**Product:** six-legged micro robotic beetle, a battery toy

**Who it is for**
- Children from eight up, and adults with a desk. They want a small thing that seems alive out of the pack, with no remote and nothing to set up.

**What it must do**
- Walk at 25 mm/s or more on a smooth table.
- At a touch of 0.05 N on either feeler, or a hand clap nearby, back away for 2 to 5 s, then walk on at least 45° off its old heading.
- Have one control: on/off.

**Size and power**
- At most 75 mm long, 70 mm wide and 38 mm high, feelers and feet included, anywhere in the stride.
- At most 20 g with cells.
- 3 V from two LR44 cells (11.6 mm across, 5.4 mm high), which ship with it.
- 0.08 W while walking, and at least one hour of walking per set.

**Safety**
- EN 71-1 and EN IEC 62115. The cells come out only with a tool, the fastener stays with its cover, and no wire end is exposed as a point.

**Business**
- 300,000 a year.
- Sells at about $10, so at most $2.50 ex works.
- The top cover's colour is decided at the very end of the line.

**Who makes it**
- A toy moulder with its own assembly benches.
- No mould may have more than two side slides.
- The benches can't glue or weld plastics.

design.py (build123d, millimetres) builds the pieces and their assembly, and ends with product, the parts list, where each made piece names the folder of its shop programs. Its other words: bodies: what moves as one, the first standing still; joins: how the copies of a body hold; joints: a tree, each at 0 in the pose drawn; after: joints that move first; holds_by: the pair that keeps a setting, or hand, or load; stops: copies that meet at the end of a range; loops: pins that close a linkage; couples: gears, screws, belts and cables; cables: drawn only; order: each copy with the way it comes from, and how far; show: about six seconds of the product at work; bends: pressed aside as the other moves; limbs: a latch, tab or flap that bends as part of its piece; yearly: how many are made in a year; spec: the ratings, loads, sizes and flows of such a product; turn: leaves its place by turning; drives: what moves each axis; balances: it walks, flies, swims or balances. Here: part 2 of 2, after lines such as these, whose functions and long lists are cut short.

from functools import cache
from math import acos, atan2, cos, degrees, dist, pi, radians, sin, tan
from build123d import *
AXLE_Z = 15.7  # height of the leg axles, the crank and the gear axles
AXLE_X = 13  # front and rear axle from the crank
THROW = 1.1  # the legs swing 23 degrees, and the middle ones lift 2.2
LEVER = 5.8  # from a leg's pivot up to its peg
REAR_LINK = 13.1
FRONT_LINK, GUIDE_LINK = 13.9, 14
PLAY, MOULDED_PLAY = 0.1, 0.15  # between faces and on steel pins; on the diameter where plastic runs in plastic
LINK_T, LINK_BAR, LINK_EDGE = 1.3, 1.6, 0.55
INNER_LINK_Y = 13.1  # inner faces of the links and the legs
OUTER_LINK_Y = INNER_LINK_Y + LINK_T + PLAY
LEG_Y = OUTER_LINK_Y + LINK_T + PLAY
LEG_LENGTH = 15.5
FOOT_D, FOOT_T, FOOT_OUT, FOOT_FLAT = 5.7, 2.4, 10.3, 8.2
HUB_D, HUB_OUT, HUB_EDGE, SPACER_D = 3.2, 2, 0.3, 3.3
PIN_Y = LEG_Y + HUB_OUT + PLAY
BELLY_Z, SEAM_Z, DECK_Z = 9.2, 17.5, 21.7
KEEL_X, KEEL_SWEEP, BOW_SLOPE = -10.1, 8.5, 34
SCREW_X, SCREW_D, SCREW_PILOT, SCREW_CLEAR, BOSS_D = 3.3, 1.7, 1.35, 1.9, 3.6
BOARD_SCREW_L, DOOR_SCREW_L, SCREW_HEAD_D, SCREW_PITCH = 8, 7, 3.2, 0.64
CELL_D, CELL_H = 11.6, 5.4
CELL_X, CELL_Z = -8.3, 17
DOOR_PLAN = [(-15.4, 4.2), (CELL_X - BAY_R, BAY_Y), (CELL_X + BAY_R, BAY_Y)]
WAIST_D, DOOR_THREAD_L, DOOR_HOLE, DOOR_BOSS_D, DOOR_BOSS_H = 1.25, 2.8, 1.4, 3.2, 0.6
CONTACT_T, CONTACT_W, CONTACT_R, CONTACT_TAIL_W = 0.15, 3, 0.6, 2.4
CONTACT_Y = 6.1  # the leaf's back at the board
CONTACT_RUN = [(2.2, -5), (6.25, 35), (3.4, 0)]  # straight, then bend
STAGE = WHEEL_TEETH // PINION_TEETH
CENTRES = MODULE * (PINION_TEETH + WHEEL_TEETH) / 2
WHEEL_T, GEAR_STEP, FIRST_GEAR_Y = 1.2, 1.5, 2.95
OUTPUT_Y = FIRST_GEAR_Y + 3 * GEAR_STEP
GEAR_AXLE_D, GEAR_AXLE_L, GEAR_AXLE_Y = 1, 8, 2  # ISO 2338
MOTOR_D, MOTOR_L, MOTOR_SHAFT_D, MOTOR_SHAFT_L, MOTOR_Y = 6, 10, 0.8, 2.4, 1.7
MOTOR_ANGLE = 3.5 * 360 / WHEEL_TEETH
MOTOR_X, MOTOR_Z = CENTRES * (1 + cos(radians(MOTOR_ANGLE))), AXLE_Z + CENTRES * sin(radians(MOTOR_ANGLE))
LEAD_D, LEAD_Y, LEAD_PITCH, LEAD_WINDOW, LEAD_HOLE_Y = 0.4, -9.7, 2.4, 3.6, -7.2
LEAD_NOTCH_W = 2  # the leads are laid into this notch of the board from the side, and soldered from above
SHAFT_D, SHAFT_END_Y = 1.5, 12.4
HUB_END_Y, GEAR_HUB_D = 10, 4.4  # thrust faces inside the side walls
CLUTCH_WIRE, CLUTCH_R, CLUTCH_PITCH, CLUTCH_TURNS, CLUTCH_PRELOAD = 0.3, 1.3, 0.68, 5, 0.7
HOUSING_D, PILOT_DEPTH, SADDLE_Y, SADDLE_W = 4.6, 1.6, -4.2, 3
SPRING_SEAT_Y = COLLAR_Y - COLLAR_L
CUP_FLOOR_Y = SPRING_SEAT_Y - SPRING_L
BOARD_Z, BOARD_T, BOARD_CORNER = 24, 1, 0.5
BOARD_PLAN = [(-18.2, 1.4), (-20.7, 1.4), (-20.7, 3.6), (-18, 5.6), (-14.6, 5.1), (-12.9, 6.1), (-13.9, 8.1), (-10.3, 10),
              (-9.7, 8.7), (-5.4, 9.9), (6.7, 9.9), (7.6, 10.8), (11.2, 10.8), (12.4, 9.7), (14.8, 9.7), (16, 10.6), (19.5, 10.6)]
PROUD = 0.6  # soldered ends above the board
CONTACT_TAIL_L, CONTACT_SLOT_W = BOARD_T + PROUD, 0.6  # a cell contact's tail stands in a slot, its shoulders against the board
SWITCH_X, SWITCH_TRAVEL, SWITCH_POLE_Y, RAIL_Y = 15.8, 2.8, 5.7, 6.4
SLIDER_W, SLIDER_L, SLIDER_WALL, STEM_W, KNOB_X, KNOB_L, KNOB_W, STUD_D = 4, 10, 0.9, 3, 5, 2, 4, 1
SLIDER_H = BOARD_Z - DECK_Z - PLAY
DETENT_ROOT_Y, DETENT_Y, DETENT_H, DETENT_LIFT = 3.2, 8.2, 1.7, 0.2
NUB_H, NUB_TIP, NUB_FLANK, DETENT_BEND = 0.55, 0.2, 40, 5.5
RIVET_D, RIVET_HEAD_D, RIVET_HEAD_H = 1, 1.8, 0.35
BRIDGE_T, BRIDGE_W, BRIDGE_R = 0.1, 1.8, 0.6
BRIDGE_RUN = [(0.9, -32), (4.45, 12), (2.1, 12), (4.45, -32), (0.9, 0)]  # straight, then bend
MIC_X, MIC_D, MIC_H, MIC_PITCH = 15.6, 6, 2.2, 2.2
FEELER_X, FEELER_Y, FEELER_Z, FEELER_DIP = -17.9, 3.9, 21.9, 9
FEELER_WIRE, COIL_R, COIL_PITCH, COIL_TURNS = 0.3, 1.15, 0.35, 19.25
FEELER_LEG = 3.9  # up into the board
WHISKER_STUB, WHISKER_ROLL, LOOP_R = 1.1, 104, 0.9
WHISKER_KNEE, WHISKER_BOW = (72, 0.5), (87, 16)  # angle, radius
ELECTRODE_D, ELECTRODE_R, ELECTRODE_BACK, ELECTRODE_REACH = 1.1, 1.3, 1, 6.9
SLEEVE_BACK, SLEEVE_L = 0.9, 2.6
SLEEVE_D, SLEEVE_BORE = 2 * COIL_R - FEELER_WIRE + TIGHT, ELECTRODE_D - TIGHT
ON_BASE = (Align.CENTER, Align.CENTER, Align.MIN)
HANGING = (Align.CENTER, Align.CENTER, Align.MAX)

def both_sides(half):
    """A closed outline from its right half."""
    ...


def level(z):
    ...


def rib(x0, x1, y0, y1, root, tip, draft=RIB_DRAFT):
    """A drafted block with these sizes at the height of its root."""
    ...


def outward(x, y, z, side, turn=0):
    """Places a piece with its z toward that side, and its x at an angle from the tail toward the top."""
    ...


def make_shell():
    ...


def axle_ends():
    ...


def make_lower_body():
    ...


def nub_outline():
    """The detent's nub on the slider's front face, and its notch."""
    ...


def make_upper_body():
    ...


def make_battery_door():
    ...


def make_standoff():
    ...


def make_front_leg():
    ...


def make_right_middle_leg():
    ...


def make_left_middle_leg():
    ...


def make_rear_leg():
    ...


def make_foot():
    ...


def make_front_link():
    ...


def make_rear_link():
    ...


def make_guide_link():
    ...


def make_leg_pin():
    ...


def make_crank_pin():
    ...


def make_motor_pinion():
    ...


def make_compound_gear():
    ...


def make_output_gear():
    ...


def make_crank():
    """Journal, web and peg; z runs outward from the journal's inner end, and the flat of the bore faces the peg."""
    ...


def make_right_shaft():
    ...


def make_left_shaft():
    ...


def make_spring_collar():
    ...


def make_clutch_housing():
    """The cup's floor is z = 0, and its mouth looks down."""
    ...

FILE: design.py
# ======== Wire and strip
def wire_path(start, heading, toward, moves):
    """The centre line that a wire former makes from FEED, TURN and BEND (angle, radius, pitch) moves."""
    at, heading, toward, edges = Vector(start), Vector(heading), Vector(toward), []
    for word, size, *more in moves:
        if word == "TURN":
            toward = toward.rotate(Axis((0, 0, 0), heading), size)
        elif word == "FEED":
            edges.append(Edge.make_line(at, at + heading * size))
            at += heading * size
        else:
            radius, pitch = (*more, 0)[:2]
            normal = heading.cross(toward)
            centre, spin = at + toward * radius, Axis((0, 0, 0), normal)
            half_way, end = (centre - toward.rotate(spin, angle) * radius for angle in (size / 2, size))
            if pitch:
                frame = Plane(centre, -toward, normal * (1 if pitch > 0 else -1)).location
                for k in range(int(size // 360) + bool(size % 360)):
                    rise = abs(pitch) * min(size / 360 - k, 1)
                    edges.append(Edge.make_helix(abs(pitch), rise, radius, lefthand=pitch < 0).moved(frame * Pos(0, 0, k * abs(pitch))))
            else:
                edges.append(Edge.make_three_point_arc(at, half_way, end))
            at = end + normal * pitch * size / 360
            heading, toward = heading.rotate(spin, size), toward.rotate(spin, size)
    return edges


def wire(d, *path):
    edges = wire_path(*path)
    with BuildPart() as part:
        with BuildSketch(Plane(edges[0] @ 0, z_dir=edges[0] % 0)):
            Circle(d / 2)
        sweep(path=Wire(edges), is_frenet=False)
    return part.part


def clutch_spring_path():
    return (CLUTCH_R, 0, CLUTCH_WIRE / 2), (0, 1, 0), (-1, 0, 0), [("BEND", 360 * CLUTCH_TURNS, CLUTCH_R, CLUTCH_PITCH)]


def make_clutch_spring():
    return wire(CLUTCH_WIRE, *clutch_spring_path())


def feeler_path(side):
    """Leg, coil and whisker of the right (1) or left (-1) feeler; the coil runs along -x from the origin."""
    coil = ("BEND", 360 * COIL_TURNS, COIL_R, -side * COIL_PITCH)
    whisker = [("FEED", WHISKER_STUB), ("TURN", -side * WHISKER_ROLL), ("BEND", *WHISKER_KNEE), ("TURN", 180), ("BEND", *WHISKER_BOW)]
    loop = ("BEND", 360, LOOP_R, side * COIL_PITCH)
    return (0, -side * COIL_R, FEELER_LEG), (0, 0, -1), (0, side, 0), [("FEED", FEELER_LEG), coil, *whisker, loop]


def make_right_feeler():
    return wire(FEELER_WIRE, *feeler_path(1))


def make_left_feeler():
    return wire(FEELER_WIRE, *feeler_path(-1))


def electrode_path():
    """From the tip back through the coil, then up through the board."""
    dip = radians(FEELER_DIP)
    riser = BOARD_Z + BOARD_T + PROUD - FEELER_Z - ELECTRODE_BACK * sin(dip) - ELECTRODE_R * cos(dip)
    return (-ELECTRODE_REACH, 0, 0), (1, 0, 0), (0, 0, 1), [("FEED", ELECTRODE_REACH + ELECTRODE_BACK), ("BEND", 90 - FEELER_DIP, ELECTRODE_R), ("FEED", riser)]


def make_feeler_electrode():
    return wire(ELECTRODE_D, *electrode_path())


def make_feeler_insulator():
    with BuildPart() as sleeve:
        with BuildSketch(Plane.YZ.offset(SLEEVE_BACK)):
            Circle(SLEEVE_D / 2)
            Circle(SLEEVE_BORE / 2, mode=Mode.SUBTRACT)
        extrude(amount=-SLEEVE_L)
    return sleeve.part


def strip_section(run, t, radius, base):
    """The section of a bent strip in y and z. Straight number base lies along y from the origin, on z = 0."""
    with BuildSketch(Plane.YZ) as section:
        with BuildLine():
            Line((0, t / 2), (run[base][0], t / 2))
            onward = [(bend, length) for (_, bend), (length, _) in zip(run[base:], run[base + 1:])]
            backward = [(-bend, length) for length, bend in reversed(run[:base])]
            for at, way, steps in (((run[base][0], t / 2), (1, 0), onward), ((0, t / 2), (-1, 0), backward)):
                for bend, length in steps:
                    arc = JernArc(at, way, radius + t / 2, bend)
                    at, way = arc @ 1 + (arc % 1) * length, arc % 1
                    Line(arc @ 1, at)
        trace(line_width=t)
    return section.sketch


def make_cell_contact():
    """y runs from the solder tail down the strip; the cell lies toward -z."""
    with BuildPart() as contact:
        extrude(strip_section(CONTACT_RUN, CONTACT_T, CONTACT_R, 0), amount=CONTACT_W / 2, both=True)
        with BuildSketch():
            with Locations(*[(s * (CONTACT_W + CONTACT_TAIL_W) / 2, 0) for s in (1, -1)]):
                RectangleRounded(CONTACT_W, 2 * CONTACT_TAIL_L, 0.2)
        extrude(amount=CONTACT_T, mode=Mode.SUBTRACT)
    return contact.part


def make_switch_bridge():
    with BuildPart() as bridge:
        extrude(strip_section(BRIDGE_RUN, BRIDGE_T, BRIDGE_R, 2), amount=BRIDGE_W / 2, both=True)
        with Locations((0, BRIDGE_RUN[2][0] / 2)):
            Hole((STUD_D + PLAY) / 2)
    return bridge.part


# ======== Switch and board
def make_switch_slider():
    """The bridge rides in its channel, over the stud, and its own spring keeps it down."""
    with BuildPart() as slider:
        Box(SLIDER_W, SLIDER_L, SLIDER_H, align=ON_BASE)
        with BuildSketch():
            Rectangle(KNOB_X, STEM_W, align=(Align.MIN, Align.CENTER))
        extrude(amount=SLIDER_H - 0.8)
        with BuildSketch():
            with Locations((KNOB_X + KNOB_L / 2 - 0.3, 0)):
                RectangleRounded(KNOB_L, KNOB_W, 0.6)
        extrude(amount=SLIDER_H)
        with Locations((0, 0, SLIDER_WALL)):
            Box(SLIDER_W - 2 * SLIDER_WALL, SLIDER_L, SLIDER_H, align=ON_BASE, mode=Mode.SUBTRACT)
            Cylinder(STUD_D / 2, SLIDER_H - SLIDER_WALL, align=ON_BASE)
        chamfer(slider.edges().filter_by(GeomType.CIRCLE).group_by(Axis.Z)[-1].sort_by(Axis.X)[0], 0.2)
        # the detent: a window in the floor frees the arm
        front = -SLIDER_W / 2
        add(rib(front, -front - SLIDER_WALL, DETENT_ROOT_Y, SLIDER_L / 2, 0, SLIDER_H, 0), mode=Mode.SUBTRACT)
        with BuildSketch(level(DETENT_LIFT)):
            with Locations((front, DETENT_ROOT_Y)):
                Rectangle(SLIDER_WALL, DETENT_Y + 0.8 - DETENT_ROOT_Y, align=Align.MIN)
            Polygon(*nub_outline(), align=None)
        extrude(amount=DETENT_H)
    return slider.part


def rivet_profile():
    """(r, z) of a switch electrode; its head bears on z = 0."""
    r, head, length = RIVET_D / 2, RIVET_HEAD_D / 2, BOARD_T + PROUD
    return [(0, -length), (r, -length), (r, 0), (head, 0), (head, RIVET_HEAD_H - 0.2), (head - 0.35, RIVET_HEAD_H), (0, RIVET_HEAD_H)]


def make_switch_electrode():
    with BuildPart() as rivet:
        with BuildSketch(Plane.XZ):
            Polygon(*rivet_profile(), align=None)
        revolve(axis=Axis.Z)
    return rivet.part


def feeler_place(side):
    return Location((FEELER_X, side * FEELER_Y, FEELER_Z), (0, -FEELER_DIP, 0))


def board_holes():
    """The holes for the soldered pieces, by name: x, y and diameter, or the length of a contact's slot."""
    holes = {}
    for s, side in ((1, "right"), (-1, "left")):
        riser = feeler_place(s) * Pos(wire_path(*electrode_path())[-1] @ 1)
        leg_line = wire_path(*feeler_path(s))[0].moved(feeler_place(s))
        through = leg_line @ ((((leg_line @ 0).Z - BOARD_Z - BOARD_T / 2)) / ((leg_line @ 0).Z - (leg_line @ 1).Z))
        holes[f"{side} electrode"] = (riser.position.X, s * FEELER_Y, ELECTRODE_D + 0.2)
        holes[f"{side} feeler"] = (through.X, through.Y, FEELER_WIRE + 0.25)
        holes[f"{side} contact"] = (CELL_X, s * (CONTACT_Y - CONTACT_T / 2), CONTACT_TAIL_W + 0.2)
        holes[f"{side} pole"] = (SWITCH_X, s * SWITCH_POLE_Y, RIVET_D + 0.1)
        holes["black lead" if s > 0 else "red lead"] = (MOTOR_X + s * LEAD_PITCH / 2, LEAD_HOLE_Y, LEAD_D + 0.2)
    return holes


def board_outline():
    with BuildSketch() as outline:
        Polygon(*both_sides(BOARD_PLAN), align=None)
        fillet(outline.vertices(), BOARD_CORNER)
        with Locations((MOTOR_X, LEAD_Y - LEAD_NOTCH_W)):
            SlotCenterToCenter(2 * LEAD_NOTCH_W, LEAD_NOTCH_W, rotation=90, mode=Mode.SUBTRACT)
    return outline.sketch


def make_board():
    with BuildPart() as board:
        extrude(board_outline(), amount=BOARD_T)
        with BuildSketch():
            for name, (x, y, d) in [*board_holes().items(), ("screw", (SCREW_X, 0, SCREW_CLEAR))]:
                with Locations((x, y)):
                    if name.endswith("contact"):
                        SlotOverall(d, CONTACT_SLOT_W)
                    else:
                        Circle(d / 2)
        extrude(amount=BOARD_T, mode=Mode.SUBTRACT)
    return board.part


# ======== Bought pieces
def make_motor():
    with BuildPart() as can:
        Cylinder(MOTOR_D / 2, MOTOR_L, align=HANGING)
        fillet(can.edges().group_by(Axis.Z)[-1], 0.4)
        Hole(MOTOR_SHAFT_D / 2 + 0.03, MOTOR_L - 1.5)
    return can.part


def make_motor_shaft():
    with BuildPart() as rotor:
        with Locations((0, 0, MOTOR_SHAFT_L)):
            Cylinder(MOTOR_SHAFT_D / 2, MOTOR_SHAFT_L + MOTOR_L - 1.6, align=HANGING)
        chamfer(rotor.edges().group_by(Axis.Z)[-1], 0.1)
    return rotor.part


def make_gear_axle():
    with BuildPart() as axle:
        Cylinder(GEAR_AXLE_D / 2, GEAR_AXLE_L, align=ON_BASE)
        chamfer(axle.edges().filter_by(GeomType.CIRCLE), 0.1)
    return axle.part


def make_cell():
    """IEC LR44: the can is plus, the cap on top minus."""
    with BuildPart() as cell:
        Cylinder(CELL_D / 2, CELL_H - 0.4, align=ON_BASE)
        fillet(cell.edges().filter_by(GeomType.CIRCLE), 0.4)
        Cylinder(CELL_D / 2 - 1.3, CELL_H, align=ON_BASE)
    return cell.part


def make_microphone():
    with BuildPart() as capsule:
        Cylinder(MIC_D / 2, MIC_H, align=ON_BASE)
        fillet(capsule.edges().group_by(Axis.Z)[-1], 0.25)
        with Locations((0, 0, MIC_H)):
            Hole(0.4, 1)
    return capsule.part


def screw(profile):
    """A screw for plastics from its (r, z) outline, tip first, with a cross recess."""
    with BuildPart() as part:
        with BuildSketch(Plane.XZ):
            Polygon(*profile, align=None)
        revolve(axis=Axis.Z)
        with Locations((0, 0, profile[-1][1])):
            for turn in (0, 90):
                Box(1.5, 0.4, 0.7, rotation=(0, 0, turn), align=HANGING, mode=Mode.SUBTRACT)
    return part.part


def make_board_screw():
    r, head, tip = SCREW_D / 2, SCREW_HEAD_D / 2, -BOARD_SCREW_L
    return screw([(0, tip), (0.15, tip), (r, tip + 1.36), (r, 0), (head, 0), (head, 0.82), (1.1, 1.41), (0, 1.41)])


def make_door_screw():
    """Countersunk, waisted and blunt; its top, z = 0, lies flush with the belly."""
    r, waist, head, tip = SCREW_D / 2, WAIST_D / 2, SCREW_HEAD_D / 2, -DOOR_SCREW_L
    thread = [(0, tip), (r - 0.25, tip), (r, tip + 0.3), (r, tip + DOOR_THREAD_L)]
    return screw([*thread, (waist, tip + DOOR_THREAD_L), (waist, waist - head), (head, 0), (0, 0)])


def peg_at(pivot, anchor, length):
    """Where a leg's peg stands: LEVER from its pivot and a link's length from the link's other eye."""
    span = dist(pivot, anchor)
    base, spread = atan2(anchor[1] - pivot[1], anchor[0] - pivot[0]), acos((LEVER**2 + span**2 - length**2) / (2 * LEVER * span))
    return max([(pivot[0] + LEVER * cos(a), pivot[1] + LEVER * sin(a)) for a in (base + spread, base - spread)], key=lambda p: p[1])


def linkage(side):
    """For each leg of a side: its pivot, its peg, its link's other eye, and that link's middle plane."""
    front, rear, crank = (-AXLE_X, AXLE_Z), (AXLE_X, AXLE_Z), (-side * THROW, AXLE_Z)
    inner, outer = side * (INNER_LINK_Y + LINK_T / 2), side * (OUTER_LINK_Y + LINK_T / 2)
    return {"front": (front, peg_at(front, crank, FRONT_LINK), crank, inner),
            "middle": (crank, peg_at(crank, front, GUIDE_LINK), front, outer),
            "rear": (rear, peg_at(rear, crank, REAR_LINK), crank, outer)}


def leg_place(side, which):
    pivot, peg, _, _ = linkage(side)[which]
    swing = degrees(atan2(peg[0] - pivot[0], peg[1] - pivot[1]))
    return Pos(pivot[0], side * LEG_Y, pivot[1]) * Rot(0, swing, 0) * Rot(0, 0, 0 if side > 0 else 180)


def link_place(side, which):
    _, peg, eye, y = linkage(side)[which]
    along = Vector(peg[0] - eye[0], 0, peg[1] - eye[1])
    return Plane((eye[0], y, eye[1]), along, (0, -1 if along.X > 0 else 1, 0)).location


SIDES = {"right": 1, "left": -1}
LEGS = ("front", "middle", "rear")
GEAR_X = (CENTRES, 2 * CENTRES, CENTRES)

if __name__ == "__main__":
    foot, gear, axle, cell, crank = make_foot(), make_compound_gear(), make_gear_axle(), make_cell(), make_crank()
    front_link, rear_link, guide_link = make_front_link(), make_rear_link(), make_guide_link()
    leg_pin, crank_pin, contact, pole = make_leg_pin(), make_crank_pin(), make_cell_contact(), make_switch_electrode()
    electrode, insulator = make_feeler_electrode(), make_feeler_insulator()
    sides = SIDES.values()
    assembly = Compound(children=[
        Location() * make_lower_body(),  # Lower body-1
        Location() * make_upper_body(),  # Upper body-1
        Location() * make_shell(),  # Shell-1
        Location() * make_battery_door(),  # Battery door-1
        Location((SCREW_X, 0, BELLY_Z), (180, 0, 0)) * make_door_screw(),  # Door screw-1
        *[outward(CELL_X, y, CELL_Z, 1) * cell for y in (-CELL_H, 0)],  # Cell
        outward(MOTOR_X, MOTOR_Y, MOTOR_Z, 1) * make_motor(),  # Motor-1
        outward(MOTOR_X, MOTOR_Y, MOTOR_Z, 1) * make_motor_shaft(),  # Motor shaft-1
        outward(MOTOR_X, FIRST_GEAR_Y - 0.05, MOTOR_Z, 1, MOTOR_ANGLE) * make_motor_pinion(),  # Motor pinion-1
        *[outward(x, GEAR_AXLE_Y, AXLE_Z, 1) * axle for x in GEAR_X[:2]],  # Gear axle
        *[outward(x, FIRST_GEAR_Y + k * GEAR_STEP, AXLE_Z, 1, 180) * gear for k, x in enumerate(GEAR_X)],  # Compound gear
        outward(0, OUTPUT_Y, AXLE_Z, 1, 180) * make_output_gear(),  # Output gear-1
        outward(0, SHAFT_END_Y, AXLE_Z, -1, 180) * make_right_shaft(),  # Right shaft-1
        outward(0, -SHAFT_END_Y, AXLE_Z, 1) * make_left_shaft(),  # Left shaft-1
        outward(0, SPRING_SEAT_Y, AXLE_Z, -1) * make_spring_collar(),  # Spring collar-1
        outward(0, SPRING_SEAT_Y, AXLE_Z, -1) * make_clutch_spring(),  # Clutch spring-1
        outward(0, CUP_FLOOR_Y, AXLE_Z, -1) * make_clutch_housing(),  # Clutch housing-1
        *[outward(0, s * HUB_END_Y, AXLE_Z, s, 90 + 90 * s) * crank for s in sides],  # Crank
        *[link_place(s, "front") * front_link for s in sides],  # Front link
        *[link_place(s, "middle") * guide_link for s in sides],  # Guide link
        *[link_place(s, "rear") * rear_link for s in sides],  # Rear link
        *[leg_place(s, "front") * make_front_leg() for s in sides],  # Front leg
        leg_place(1, "middle") * make_right_middle_leg(),  # Right middle leg-1
        leg_place(-1, "middle") * make_left_middle_leg(),  # Left middle leg-1
        *[leg_place(s, "rear") * make_rear_leg() for s in sides],  # Rear leg
        *[leg_place(s, which) * Pos(0, FOOT_OUT, -LEG_LENGTH) * foot for s in sides for which in LEGS],  # Foot
        *[outward(x, s * PIN_Y, AXLE_Z, s) * leg_pin for x, s in axle_ends()],  # Leg pin
        *[outward(-s * THROW, s * PIN_Y, AXLE_Z, s) * crank_pin for s in sides],  # Crank pin
        Location((SCREW_X, 0, DECK_Z)) * make_standoff(),  # Standoff-1
        Location((0, 0, BOARD_Z)) * make_board(),  # Board-1
        Location((SCREW_X, 0, BOARD_Z + BOARD_T)) * make_board_screw(),  # Board screw-1
        Location((MIC_X, 0, BOARD_Z + BOARD_T)) * make_microphone(),  # Microphone-1
        *[Plane((CELL_X, s * (CONTACT_Y - CONTACT_T), BOARD_Z + BOARD_T + PROUD), (s, 0, 0), (0, s, 0)).location * contact for s in sides],  # Cell contact
        Location((SWITCH_X, 0, DECK_Z)) * make_switch_slider(),  # Switch slider-1
        Location((SWITCH_X, -BRIDGE_RUN[2][0] / 2, DECK_Z + SLIDER_WALL)) * make_switch_bridge(),  # Switch bridge-1
        *[Location((SWITCH_X, s * SWITCH_POLE_Y, BOARD_Z), (180, 0, 0)) * pole for s in sides],  # Switch electrode
        *[feeler_place(s) * electrode for s in sides],  # Feeler electrode
        *[feeler_place(s) * insulator for s in sides],  # Feeler insulator
        feeler_place(1) * make_right_feeler(),  # Right feeler-1
        feeler_place(-1) * make_left_feeler(),  # Left feeler-1
    ])


def made(name, material, finish, **more):
    return {name: {"folder": name.lower().replace(" ", "_"), "material": material, "finish": finish, **more}}

def hinge(name, on, moves, at, y):
    """A hinge across the body; its positive turn is that of the crank when the beetle walks forward."""
    return {"name": name, "type": "hinge", "on": on, "moves": moves, "at": [at[0], y, at[1]], "axis": LEFT}


def limb_joints(side, which):
    """The middle leg rides on the crank and its link on the front axle; the other legs rock on axles, and their links ride on the crank."""
    pivot, _, eye, y = linkage(SIDES[side])[which]
    leg_on, link_on = (f"{side} crank", "frame") if which == "middle" else ("frame", f"{side} crank")
    leg_body, link_body = f"{side} {which} leg", f"{side} {which} link"
    return [hinge(leg_body, leg_on, leg_body, pivot, SIDES[side] * (LEG_Y + HUB_OUT / 2)), hinge(link_body, link_on, link_body, eye, y)]


def limb_loop(side, which):
    _, peg, _, y = linkage(SIDES[side])[which]
    return {"between": [f"{side} {which} link", f"{side} {which} leg"], "at": [peg[0], y, peg[1]], "axis": LEFT}


def step(copies, way, travel):
    return {"put": copies, "from": way, "travel": travel}


def limb_steps(side, which, leg_copy, foot_copy, link_copy, pin_copy):
    way, swing = [0, SIDES[side], 0], f"{side} {which} leg"
    guide = [step([f"Guide link-{1 if side == 'right' else 2}"], way, 8)] if which == "front" else []
    return [*guide, {"group": swing, "steps": [{"put": [leg_copy]}, step([foot_copy], way, 6)]}, step([f"@{swing}"], way, 10), step([pin_copy], way, 10)]


def motor_lead(s, finish):
    """From the motor's rear cap up through the deck and the board's notch, and in a loop down into its hole."""
    x, beside, top = MOTOR_X + s * LEAD_PITCH / 2, MOTOR_X + s * LEAD_D, BOARD_Z + BOARD_T
    crest = [(x + beside) / 2, (LEAD_Y + LEAD_HOLE_Y) / 2, top + 4 * LEAD_D]
    points = [([x, MOTOR_Y - MOTOR_L, MOTOR_Z - 1], LEFT), ([x, LEAD_Y, MOTOR_Z + 0.4], UP), ([beside, LEAD_Y, BOARD_Z], UP), ([beside, LEAD_Y, top + 0.3], UP),
              (crest, RIGHT), ([x, LEAD_HOLE_Y, top + 0.3], DOWN), ([x, LEAD_HOLE_Y, BOARD_Z], DOWN)]
    return {"d": LEAD_D, "finish": finish, "through": [["frame", at, way] for at, way in points]}


UP, DOWN, LEFT, RIGHT = [0, 0, 1], [0, 0, -1], [0, -1, 0], [0, 1, 0]
AHEAD = [-cos(radians(FEELER_DIP)), 0, -sin(radians(FEELER_DIP))]
DOOR_PIVOT = [DOOR_PLAN[0][0], 0, BELLY_Z + (KEEL_X - DOOR_PLAN[0][0]) * tan(radians(BOW_SLOPE))]
LIMBS = [  # side, which, leg, foot, link, pin
    ("right", "front", "Front leg-1", "Foot-1", "Front link-1", "Leg pin-1"),
    ("right", "middle", "Right middle leg-1", "Foot-2", "Guide link-1", "Crank pin-1"),
    ("right", "rear", "Rear leg-1", "Foot-3", "Rear link-1", "Leg pin-3"),
    ("left", "front", "Front leg-2", "Foot-4", "Front link-2", "Leg pin-2"),
    ("left", "middle", "Left middle leg-1", "Foot-5", "Guide link-2", "Crank pin-2"),
    ("left", "rear", "Rear leg-2", "Foot-6", "Rear link-2", "Leg pin-4"),
]
BLACK, SMOKE, NATURAL = "#141418 plastic", "#4d4e42 translucent plastic", "#dcdad4 plastic"
ACETAL, SPRING_WIRE, PIN_WIRE = "acetal (POM)", "stainless spring steel 301", "cold-heading steel C10C"
MOTOR = "coreless motor 6 x 10, shaft 0.8, 3 V, 18000 rpm, 30 ohm"

product = {
    "name": "Six-legged micro robotic beetle",
    "yearly": 300000,
    "pieces": {
        **made("Lower body", "ABS", SMOKE), **made("Upper body", "ABS", SMOKE), **made("Battery door", "ABS", SMOKE),
        **made("Shell", "ABS", "#101014 glossy plastic"), **made("Standoff", "ABS", "grey plastic"), **made("Switch slider", ACETAL, BLACK),
        **made("Front leg", "ABS", BLACK), **made("Rear leg", "ABS", BLACK),
        **made("Right middle leg", "ABS", BLACK), **made("Left middle leg", "ABS", BLACK),
        **made("Foot", "TPE", "black rubber"),
        **made("Front link", ACETAL, NATURAL), **made("Rear link", ACETAL, NATURAL), **made("Guide link", ACETAL, NATURAL),
        **made("Crank", ACETAL, NATURAL), **made("Spring collar", ACETAL, NATURAL), **made("Clutch housing", ACETAL, NATURAL),
        **made("Motor pinion", "PA6", "white plastic"), **made("Compound gear", "PA6", "white plastic"),
        **made("Output gear", ACETAL, "white plastic"),
        **made("Right shaft", PIN_WIRE, "nickel"), **made("Left shaft", PIN_WIRE, "nickel"),
        **made("Leg pin", PIN_WIRE, "nickel"), **made("Crank pin", PIN_WIRE, "nickel"),
        **made("Clutch spring", SPRING_WIRE, "stainless steel", flexible=True),
        **made("Right feeler", "spring steel", "nickel", flexible=True), **made("Left feeler", "spring steel", "nickel", flexible=True),
        **made("Feeler electrode", "brass C260", "nickel"), **made("Feeler insulator", "silicone", "#6b675c rubber"),
        **made("Cell contact", "spring steel", "nickel", flexible=True),
        **made("Switch bridge", "phosphor bronze", "nickel", flexible=True), **made("Switch electrode", "brass C260", "nickel"),
        **made("Board", "FR4", "#8a5230 plastic"),
        "Motor": {"bought": MOTOR, "material": "steel, nickel plated", "finish": "nickel", "grams": 1.15},
        "Motor shaft": {"bought": MOTOR, "material": "stainless steel", "finish": "steel", "grams": 0.05},
        "Gear axle": {"bought": f"ISO2338 {GEAR_AXLE_D}x{GEAR_AXLE_L}"},
        "Cell": {"bought": "alkaline button cell LR44, 1.5 V, 0.12 Ah", "material": "steel, nickel plated", "finish": "nickel", "grams": 2},
        "Microphone": {"bought": "surface-mount electret condenser microphone, 6 mm, 2 V 0.5 mA", "material": "aluminium", "finish": "aluminium", "grams": 0.2},
        "Board screw": {"bought": f"TAPPING {SCREW_D}x{BOARD_SCREW_L}"},
        "Door screw": {"bought": f"captive countersunk thread-forming screw for plastics {SCREW_D} x {DOOR_SCREW_L}, waist {WAIST_D}, cross recess",
                       "material": "steel, zinc plated", "finish": "zinc steel", "grams": 0.1,
                       "threads": [{"male": True, "d": SCREW_D, "pitch": -SCREW_PITCH, "from": [0, 0, DOOR_THREAD_L - DOOR_SCREW_L], "to": [0, 0, -DOOR_SCREW_L]}]},
    },
    "bodies": {
        "frame": ["Lower body-1"],
        "right crank": ["Right shaft-1", "Output gear-1", "Spring collar-1", "Clutch spring-1", "Crank-1", "Crank pin-1"],
        "left crank": ["Left shaft-1", "Clutch housing-1", "Crank-2", "Crank pin-2"],
        "rotor": ["Motor shaft-1", "Motor pinion-1"],
        **{f"gear {k}": [f"Compound gear-{k}"] for k in (1, 2, 3)},
        **{f"{side} {which} leg": [leg_copy, foot_copy] for side, which, leg_copy, foot_copy, _, _ in LIMBS},
        **{f"{side} {which} link": [link_copy] for side, which, _, _, link_copy, _ in LIMBS},
        "slider": ["Switch slider-1", "Switch bridge-1"],
    },
    "joins": [
        ["Shell-1", "Upper body-1", "press"], ["Upper body-1", "Lower body-1", "snap"],
        ["Motor pinion-1", "Motor shaft-1", "press"],
        *[[hub, "Right shaft-1", "press"] for hub in ("Output gear-1", "Spring collar-1", "Crank-1")],
        *[[hub, "Left shaft-1", "press"] for hub in ("Clutch housing-1", "Crank-2")],
        *[[f"Crank pin-{k}", f"Crank-{k}", "press"] for k in (1, 2)],
        *[[f"Leg pin-{k}", "Lower body-1", "press"] for k in (1, 2, 3, 4)],
        *[[foot_copy, leg_copy, "press"] for _, _, leg_copy, foot_copy, _, _ in LIMBS],
        *[[f"{piece}-{k}", "Board-1", "solder"] for piece in ("Cell contact", "Switch electrode", "Feeler electrode") for k in (1, 2)],
        *[[copy, "Board-1", "solder"] for copy in ("Microphone-1", "Right feeler-1", "Left feeler-1")],
        *[[f"Feeler insulator-{k}", f"Feeler electrode-{k}", "press"] for k in (1, 2)],
    ],
    "joints": [
        hinge("crank", "frame", "right crank", (0, AXLE_Z), HUB_END_Y + 0.6),
        {**hinge("clutch", "right crank", "left crank", (0, AXLE_Z), CUP_FLOOR_Y - PILOT_DEPTH / 2), "holds_by": ["Clutch spring-1", "Clutch housing-1"]},
        *[hinge(f"gear {k + 1}", "frame", f"gear {k + 1}", (x, AXLE_Z), FIRST_GEAR_Y + (k + 1) * GEAR_STEP) for k, x in enumerate(GEAR_X)],
        hinge("motor", "frame", "rotor", (MOTOR_X, MOTOR_Z), MOTOR_Y - 1),
        *[joint for side, which, *_ in LIMBS for joint in limb_joints(side, which)],
        {"name": "switch", "type": "slide", "on": "frame", "moves": "slider", "at": [SWITCH_X, 0, DECK_Z + SLIDER_H / 2], "axis": [0, 1, 0],
         "range": [-SWITCH_TRAVEL, 0], "after": {"detent": DETENT_BEND}, "holds_by": ["Switch slider-1", "Upper body-1"]},
    ],
    "limbs": [{"name": "detent", "of": "Switch slider-1", "box": [[-SLIDER_W, DETENT_ROOT_Y + PLAY, -PLAY], [-STUD_D, SLIDER_L, SLIDER_H]],
               "at": [SWITCH_X + (SLIDER_WALL - SLIDER_W) / 2, DETENT_ROOT_Y + PLAY, DECK_Z + DETENT_LIFT + DETENT_H / 2], "axis": DOWN, "range": [0, DETENT_BEND]}],
    "stops": [{"joint": "switch", "at": end, "between": ["Switch slider-1", "Upper body-1"]} for end in (-SWITCH_TRAVEL, 0)],
    "loops": [limb_loop(side, which) for side, which, *_ in LIMBS],
    "couples": [
        {"follows": "gear 3", "drive": "crank", "ratio": -STAGE, "between": ["Compound gear-3", "Output gear-1"]},
        {"follows": "gear 2", "drive": "gear 3", "ratio": -STAGE, "between": ["Compound gear-2", "Compound gear-3"]},
        {"follows": "gear 1", "drive": "gear 2", "ratio": -STAGE, "between": ["Compound gear-1", "Compound gear-2"]},
        {"follows": "motor", "drive": "gear 1", "ratio": -STAGE, "between": ["Motor pinion-1", "Compound gear-1"]},
    ],
    "bends": [["Clutch spring-1", "Clutch housing-1"], ["Switch bridge-1", "Switch electrode-1"], ["Switch bridge-1", "Switch electrode-2"]],
    # On the cells' 8 ohm the motor stalls at 72 mA and 0.1 mN m; x 81 x 0.65 is 5.2 mN m at the crank. Walking asks for 1.05.
    # At 1.2 mN m the crank makes 165 rpm, and with 12 mm a turn the beetle walks 33 mm a second.
    "drives": [{"joint": "crank", "by": ["Motor-1", "Motor shaft-1"], "rated": 0.0012, "peak": 0.0052, "speed": 990}],
    "balances": True,
    # One rail, 3 V, 25 mA walking, 75 mA stalled and 100 mA for a moment as it reverses: two LR44 cells, the two contacts, the slide switch, the board.
    # The motor hangs on the board's transistor bridge by the two leads below, and is stopped before it reverses; the switch cuts the rail.
    # Both feelers and the microphone are soldered straight to the board, and start its reversing timer.
    # The microphone and its amplifier have a filtered branch of the rail, 2.6 V at 0.4 mA.
    "cables": [motor_lead(-1, "red plastic"), motor_lead(1, "black plastic")],
    # Every press ends on a shoulder or a floor. One gripper squeezes the crank line by its cranks and lowers it; each gear axle
    # then drops into its own slots. The motor leads are soldered once the board is screwed down, the red one to the square pad.
    "order": [
        {"put": ["Lower body-1"]},
        {"group": "crank line", "steps": [
            {"put": ["Right shaft-1"]},
            step(["Spring collar-1"], LEFT, 8), step(["Clutch spring-1"], LEFT, 8),
            step(["Output gear-1"], RIGHT, 8), step(["Crank-1"], RIGHT, 5),
            {"group": "left shaft", "steps": [{"put": ["Crank-2"]}, step(["Left shaft-1"], RIGHT, 5), step(["Clutch housing-1"], RIGHT, 6)]},
            step(["@left shaft"], LEFT, 6)]},
        step(["@crank line"], UP, 15),
        {"group": "first axle", "steps": [{"put": ["Gear axle-1"]}, *[step([f"Compound gear-{k}"], RIGHT, 10) for k in (1, 3)]]},
        step(["@first axle"], UP, 15),
        {"group": "second axle", "steps": [{"put": ["Gear axle-2"]}, step(["Compound gear-2"], RIGHT, 10)]},
        step(["@second axle"], UP, 15),
        {"group": "motor", "steps": [{"put": ["Motor-1", "Motor shaft-1"]}, step(["Motor pinion-1"], RIGHT, 4)]},
        step(["@motor"], [cos(radians(MOTOR_ANGLE)), 0, sin(radians(MOTOR_ANGLE))], 12),
        step(["Upper body-1"], UP, 15),
        {"group": "slider", "steps": [{"put": ["Switch slider-1"]}, step(["Switch bridge-1"], UP, 4)]},
        step(["@slider"], UP, 10), step(["Standoff-1"], UP, 10),
        {"group": "board", "steps": [
            {"put": ["Board-1"]}, step(["Microphone-1"], UP, 5),
            step(["Switch electrode-1", "Switch electrode-2", "Cell contact-1", "Cell contact-2"], DOWN, 5),
            *[entry for k, side in enumerate(SIDES, 1) for entry in (
                {"group": f"{side} feeler", "steps": [{"put": [f"Feeler electrode-{k}"]}, step([f"Feeler insulator-{k}"], AHEAD, 10),
                                                      step([f"{side.title()} feeler-1"], AHEAD, 10)]},
                step([f"@{side} feeler"], DOWN, 5))]]},
        step(["@board"], UP, 15), step(["Board screw-1"], UP, 10),
        *[step([f"{piece}-{k}"], [0, s, 0], 8) for k, s in enumerate(SIDES.values(), 1) for piece in ("Front link", "Rear link")],
        *[entry for limb in LIMBS for entry in limb_steps(*limb)],
        step(["Cell-1"], DOWN, 15), step(["Cell-2"], DOWN, 15),
        {**step(["Battery door-1"], DOWN, 10), "turn": {"at": DOOR_PIVOT, "axis": [0, 1, 0], "angle": 35}},
        step(["Door screw-1"], DOWN, 8),
        step(["Shell-1"], UP, 15),
    ],
    "show": [
        {"move": {"crank": 1080, "clutch": 0}, "seconds": 2.4, "steady": True},
        {"move": {"crank": 360, "clutch": 720}, "seconds": 1.6, "steady": True},
        {"move": {"crank": 1080, "clutch": 720}, "seconds": 1.6, "steady": True},
        *[{"move": {"crank": 1080, "clutch": 720, "switch": at, "detent": bend}, "seconds": 0.2}
          for at, bend in ((0, DETENT_BEND), (-SWITCH_TRAVEL, DETENT_BEND), (-SWITCH_TRAVEL, 0))],
    ],
    "spec": {"size": [66, 60, 33], "grams": 16, "volts": 3, "watts": 0.08},
}
